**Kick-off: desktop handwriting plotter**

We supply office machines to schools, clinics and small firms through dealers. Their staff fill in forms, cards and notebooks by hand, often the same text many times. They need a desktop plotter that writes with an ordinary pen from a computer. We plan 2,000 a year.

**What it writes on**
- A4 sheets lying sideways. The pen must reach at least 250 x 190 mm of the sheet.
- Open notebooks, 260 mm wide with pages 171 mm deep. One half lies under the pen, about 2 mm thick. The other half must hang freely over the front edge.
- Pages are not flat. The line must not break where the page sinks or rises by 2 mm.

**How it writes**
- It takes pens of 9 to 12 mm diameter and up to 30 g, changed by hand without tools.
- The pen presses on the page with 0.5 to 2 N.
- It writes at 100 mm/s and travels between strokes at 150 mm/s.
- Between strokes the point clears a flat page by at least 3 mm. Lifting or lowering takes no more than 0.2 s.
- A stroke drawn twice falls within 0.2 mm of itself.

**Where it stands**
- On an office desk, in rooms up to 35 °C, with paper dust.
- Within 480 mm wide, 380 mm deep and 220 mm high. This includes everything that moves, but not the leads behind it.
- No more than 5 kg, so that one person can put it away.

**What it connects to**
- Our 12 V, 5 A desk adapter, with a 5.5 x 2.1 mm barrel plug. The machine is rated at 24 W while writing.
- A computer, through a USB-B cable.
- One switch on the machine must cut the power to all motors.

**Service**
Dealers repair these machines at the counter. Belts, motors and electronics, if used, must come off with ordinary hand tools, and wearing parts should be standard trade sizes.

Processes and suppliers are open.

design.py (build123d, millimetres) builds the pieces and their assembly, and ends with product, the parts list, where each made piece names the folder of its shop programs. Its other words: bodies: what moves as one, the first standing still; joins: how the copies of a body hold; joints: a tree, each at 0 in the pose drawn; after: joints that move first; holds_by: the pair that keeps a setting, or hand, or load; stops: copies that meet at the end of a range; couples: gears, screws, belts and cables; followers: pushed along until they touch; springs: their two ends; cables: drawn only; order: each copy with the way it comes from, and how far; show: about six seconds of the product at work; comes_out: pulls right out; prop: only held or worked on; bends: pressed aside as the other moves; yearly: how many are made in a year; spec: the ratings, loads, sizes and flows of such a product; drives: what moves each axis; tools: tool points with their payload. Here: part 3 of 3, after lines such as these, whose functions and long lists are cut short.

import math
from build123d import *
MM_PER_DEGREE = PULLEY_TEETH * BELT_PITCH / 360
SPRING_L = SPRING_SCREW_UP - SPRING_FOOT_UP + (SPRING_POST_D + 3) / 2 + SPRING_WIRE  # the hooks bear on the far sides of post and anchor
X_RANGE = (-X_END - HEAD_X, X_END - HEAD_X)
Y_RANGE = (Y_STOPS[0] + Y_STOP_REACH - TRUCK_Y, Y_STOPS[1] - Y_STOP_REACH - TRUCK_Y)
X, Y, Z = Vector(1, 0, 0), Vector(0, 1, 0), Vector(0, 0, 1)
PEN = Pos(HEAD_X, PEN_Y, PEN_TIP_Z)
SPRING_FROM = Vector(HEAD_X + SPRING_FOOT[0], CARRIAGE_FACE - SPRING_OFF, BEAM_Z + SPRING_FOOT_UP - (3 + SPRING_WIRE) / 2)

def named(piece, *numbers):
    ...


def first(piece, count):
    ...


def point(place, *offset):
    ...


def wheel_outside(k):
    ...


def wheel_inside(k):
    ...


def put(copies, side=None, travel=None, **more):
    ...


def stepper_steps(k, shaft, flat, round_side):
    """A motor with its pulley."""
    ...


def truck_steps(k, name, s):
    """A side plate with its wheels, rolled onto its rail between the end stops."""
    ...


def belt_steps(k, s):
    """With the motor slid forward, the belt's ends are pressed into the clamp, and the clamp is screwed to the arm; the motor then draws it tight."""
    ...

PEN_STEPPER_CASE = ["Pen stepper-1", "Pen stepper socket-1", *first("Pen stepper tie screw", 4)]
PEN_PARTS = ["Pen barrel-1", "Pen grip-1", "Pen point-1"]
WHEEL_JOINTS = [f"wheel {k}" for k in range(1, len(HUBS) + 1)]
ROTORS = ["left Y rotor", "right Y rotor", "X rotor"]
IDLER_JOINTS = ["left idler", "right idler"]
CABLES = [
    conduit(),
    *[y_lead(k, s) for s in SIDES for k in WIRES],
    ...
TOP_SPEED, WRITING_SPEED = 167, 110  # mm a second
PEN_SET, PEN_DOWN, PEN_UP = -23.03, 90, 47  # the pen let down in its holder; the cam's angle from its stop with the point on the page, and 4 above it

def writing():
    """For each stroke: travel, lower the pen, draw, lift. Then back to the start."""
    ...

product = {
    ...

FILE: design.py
    "couples": [
        {"follows": "left Y rotor", "drive": "Y", "ratio": 1 / MM_PER_DEGREE, "between": ["Pulley-1", "Belt clamp-1"], "belt": "Y belt-1"},
        {"follows": "right Y rotor", "drive": "Y", "ratio": -1 / MM_PER_DEGREE, "between": ["Pulley-2", "Belt clamp-2"], "belt": "Y belt-2"},
        {"follows": "X rotor", "drive": "X", "ratio": 1 / MM_PER_DEGREE, "between": ["Pulley-3", "X belt loop-1"]},
        *[{"follows": name, "drive": ROTORS[k - 1], "between": [f"Idler-{k}", f"Pulley-{k}"], "belt": f"Y belt-{k}"} for k, name in enumerate(IDLER_JOINTS, 1)],
        *[{"follows": name, "drive": axis, "between": [f"Wheel tyre-{k}", track], "friction": True}
          for k, (name, (axis, track)) in enumerate(zip(WHEEL_JOINTS, 3 * [("Y", "Side rail-1")] + 3 * [("Y", "Side rail-2")] + 4 * [("X", "Beam-1")]), 1)],
    ],
    "stops": [{"joint": "cam", "at": 0, "between": ["Cam-1", "Cam stop-1"]}]
             + [{"joint": "Y", "at": end, "between": [f"Wheel tyre-{3 * side}", f"End stop screw-{2 * k + side}"]} for k, end in enumerate(Y_RANGE) for side in (1, 2)]
             + [{"joint": "X", "at": end, "between": [f"Wheel tyre-{6 + k}", f"Belt anchor screw-{k}"]} for k, end in enumerate(X_RANGE, 1)],
    "bends": [["X belt loop-1", "Pulley-3"]],
    "followers": [{"joint": "Z", "between": ["Lift bearing-1", "Cam-1"], "toward": -1}],
    "springs": [{"copy": "Pen spring-1", "from": ["carriage", tuple(SPRING_FROM)], "to": ["pen slide", tuple(SPRING_FROM + Z * SPRING_L)]}],

    "drives": [
        # At the drivers' 0.8 A the 1.3 A motors hold 0.17 N m, or 27 N on the pulley's 6.37 radius, and give two thirds of that at full speed
        {"joint": "Y", "by": ["Stepper-1", "Stepper shaft-1"], "rated": 18, "peak": 27, "speed": TOP_SPEED},
        {"joint": "Y", "by": ["Stepper-2", "Stepper shaft-2"], "rated": 18, "peak": 27, "speed": TOP_SPEED},
        {"joint": "X", "by": ["Stepper-3", "Stepper shaft-3"], "rated": 18, "peak": 27, "speed": TOP_SPEED},
        {"joint": "cam", "by": ["Pen stepper-1", "Pen stepper shaft-1"], "rated": 0.06, "peak": 0.1, "speed": 920},
    ],
    "tools": [{"on": "Pen holder-1", "at": point(PEN), "payload_kg": 0.03}],
    "cables": CABLES,
    "order": [
        put("Bed-1"), put(first("Clinch nut", 5), -Z, 10), put([*first("Idler standoff", 2), "Conduit anchor stud-1"], Z, 12),
        put(["Conduit anchor-1", *first("Cable saddle", 3)], -Z, 20), put("Conduit anchor nut-1", -Z, 15),
        put(["Platen-1", "Nameplate-1"], Z, 20), put("Paper stop-1", Z, 15),
        put(["Clip base-1", "Clip lever-1", "Clip bar-1"], Z, 30), put(first("Paper stop screw", 2) + first("Clip screw", 3), Z, 25),
        put(first("Foot", 4), -Z, 20), put(first("Foot washer", 4), -Z, 20), put(named("Foot nut", 1, 2), Y, 20), put(named("Foot nut", 3, 4), -Y, 20),
        put(first("Foot screw", 4), -Z, 32),
        put(["Idler-1", "Idler inner ring-1"], Y, 25), put(["Idler-2", "Idler inner ring-2"], Y, 25), put(first("Idler screw", 2), -Z, 20),
        {"group": "left motor", "steps": stepper_steps(1, -Z, X, -Y)}, put("@left motor", Z, 40),
        {"group": "right motor", "steps": stepper_steps(2, -Z, -X, Y)}, put("@right motor", Z, 40),
        put(first("Y motor washer", 8), -Z, 10), put(first("Y motor screw", 8), -Z, 25),
        {"group": "left truck", "steps": truck_steps(1, "left", -1)}, put("@left truck", -X, 60),
        {"group": "right truck", "steps": truck_steps(2, "right", 1)}, put("@right truck", X, 60),
        put(named("Rail screw", 1, 3), -Y, 20), put(named("Rail screw", 2, 4), Y, 20),
        *belt_steps(1, -1), *belt_steps(2, 1),
        {"group": "bridge", "steps": [
            put("Carriage plate-1"), put(PEN_STEPPER_CASE + ["Pen stepper shaft-1"], Y, 25), put(first("Pen motor screw", 4), -Y, 15), put("Cam stop-1", -Y, 10),
            put(["Guide rail-1", "Guide block-1"], -Y, 15), put(first("Guide screw", 2), -Y, 15, aside={"Guide block-1": [0, 0, 7]}),
            put("Guide screw-3", -Y, 15, aside={"Guide block-1": [0, 0, -11]}), put("Cam-1", -Y, 20), put("Cam set screw-1", Z, 25),
            # The four axles stand through the carriage plate, and spacers, wheels and motor plate are threaded on them; the upper two then screw into the motor plate
            put(named("Axle washer", 7, 8), -Y, 12), put(first("Upper axle", 2) + first("Lower axle", 2), -Y, 50),
            put(named("Wheel spacer", 7, 8, 9, 10), Y, 45), *[put(wheel_outside(k) + wheel_inside(k), Y, 40) for k in range(7, 11)],
            put(named("Eccentric shim", 3, 4), Y, 30), put(named("Wheel spacer", 5, 6) + named("Eccentric spacer", 3, 4), Y, 30),
            {"group": "X drive", "steps": [
                put("Motor plate-1"), {"group": "X motor", "steps": stepper_steps(3, -Y, X, Z)}, put("@X motor", Y, 30), put(first("X motor screw", 4), -Y, 15),
                put("Conduit clip-1", Y, 15), put("Conduit clip screw-1", Y, 15)]},
            put("@X drive", Y, 40), put(named("Axle washer", 9, 10), Y, 12), put(first("Lower axle nut", 2), Y, 12),
            put("Spring anchor nut-1", -Y, 12), put("Spring anchor-1", -Y, 20),
            {"group": "pen plate", "steps": [
                put("Pen plate-1"), put(["Lift axle-1", "Spring screw-1", "Stop screw-1"], -Y, 25), put("Lift shim-1", Y, 20), put("Lift bearing-1", Y, 20),
                put(["Lift nut-1", "Spring post-1", "Stop nut-1"], Y, 20)]},
            put("@pen plate", -Y, 25), put("Pen holder-1", -Y, 15), put(first("Holder screw", 4), -Y, 20), put("Pen spring-1", -X, 25),
            put("Beam-1", -X, 320), put("Slot nut-1", -X, 20), put("Slot nut-2", X, 20)]},
        # The beam is set down on its four pins, and screwed tight before the rail screws are
        put("@bridge", Z, 60), put("Beam screw-1", -X, 20), put("Beam screw-2", X, 20),
        put(["X belt-1", "X belt loop-1"], in_place="threaded"), put(first("Belt anchor screw", 2), Z, 15),
        put(first("Upper standoff", 4), -Z, 20), put(first("Board screw", 4), Z, 12),
        {"group": "board", "steps": [put("Control board-1"), put([*first("Motor port", 4), "Switch port-1", "Power jack-1", "USB socket-1"], -Z, 15)]},
        put("@board", -Z, 25), put(first("Lower standoff", 4), -Z, 15), put(first("Motor port plug", 4), -Y, 12), put("Switch port plug-1", -X, 10),
        put(named("Motor plug", 1, 3, 4), X, 10), put("Motor plug-2", -X, 10), put(first("Lead bush", 2), Z, 10),
        {"group": "cover", "steps": [put("Board cover-1"), put("Power switch-1", Y, 25)]}, put("@cover", -Z, 30), put(first("Cover screw", 4), -Z, 12),
        put(PEN_PARTS, Z, 60), put("Thumbscrew-1", -Y, 15), put("Notebook-1", -X, 30),
    ],
    "show": [
        {"move": {"cam": PEN_DOWN}, "seconds": 0.2},
        {"move": {"thumbscrew": -360}, "seconds": 0.3}, {"move": {"pen": PEN_SET}, "seconds": 0.4}, {"move": {"thumbscrew": 0}, "seconds": 0.3},
        {"move": {"cam": PEN_UP}, "seconds": 0.1},
        *writing(),
    ],
    "spec": {
        "size": [430, None, 197], "grams": 4200,
        "volts": 12, "watts": 24,
    },
}
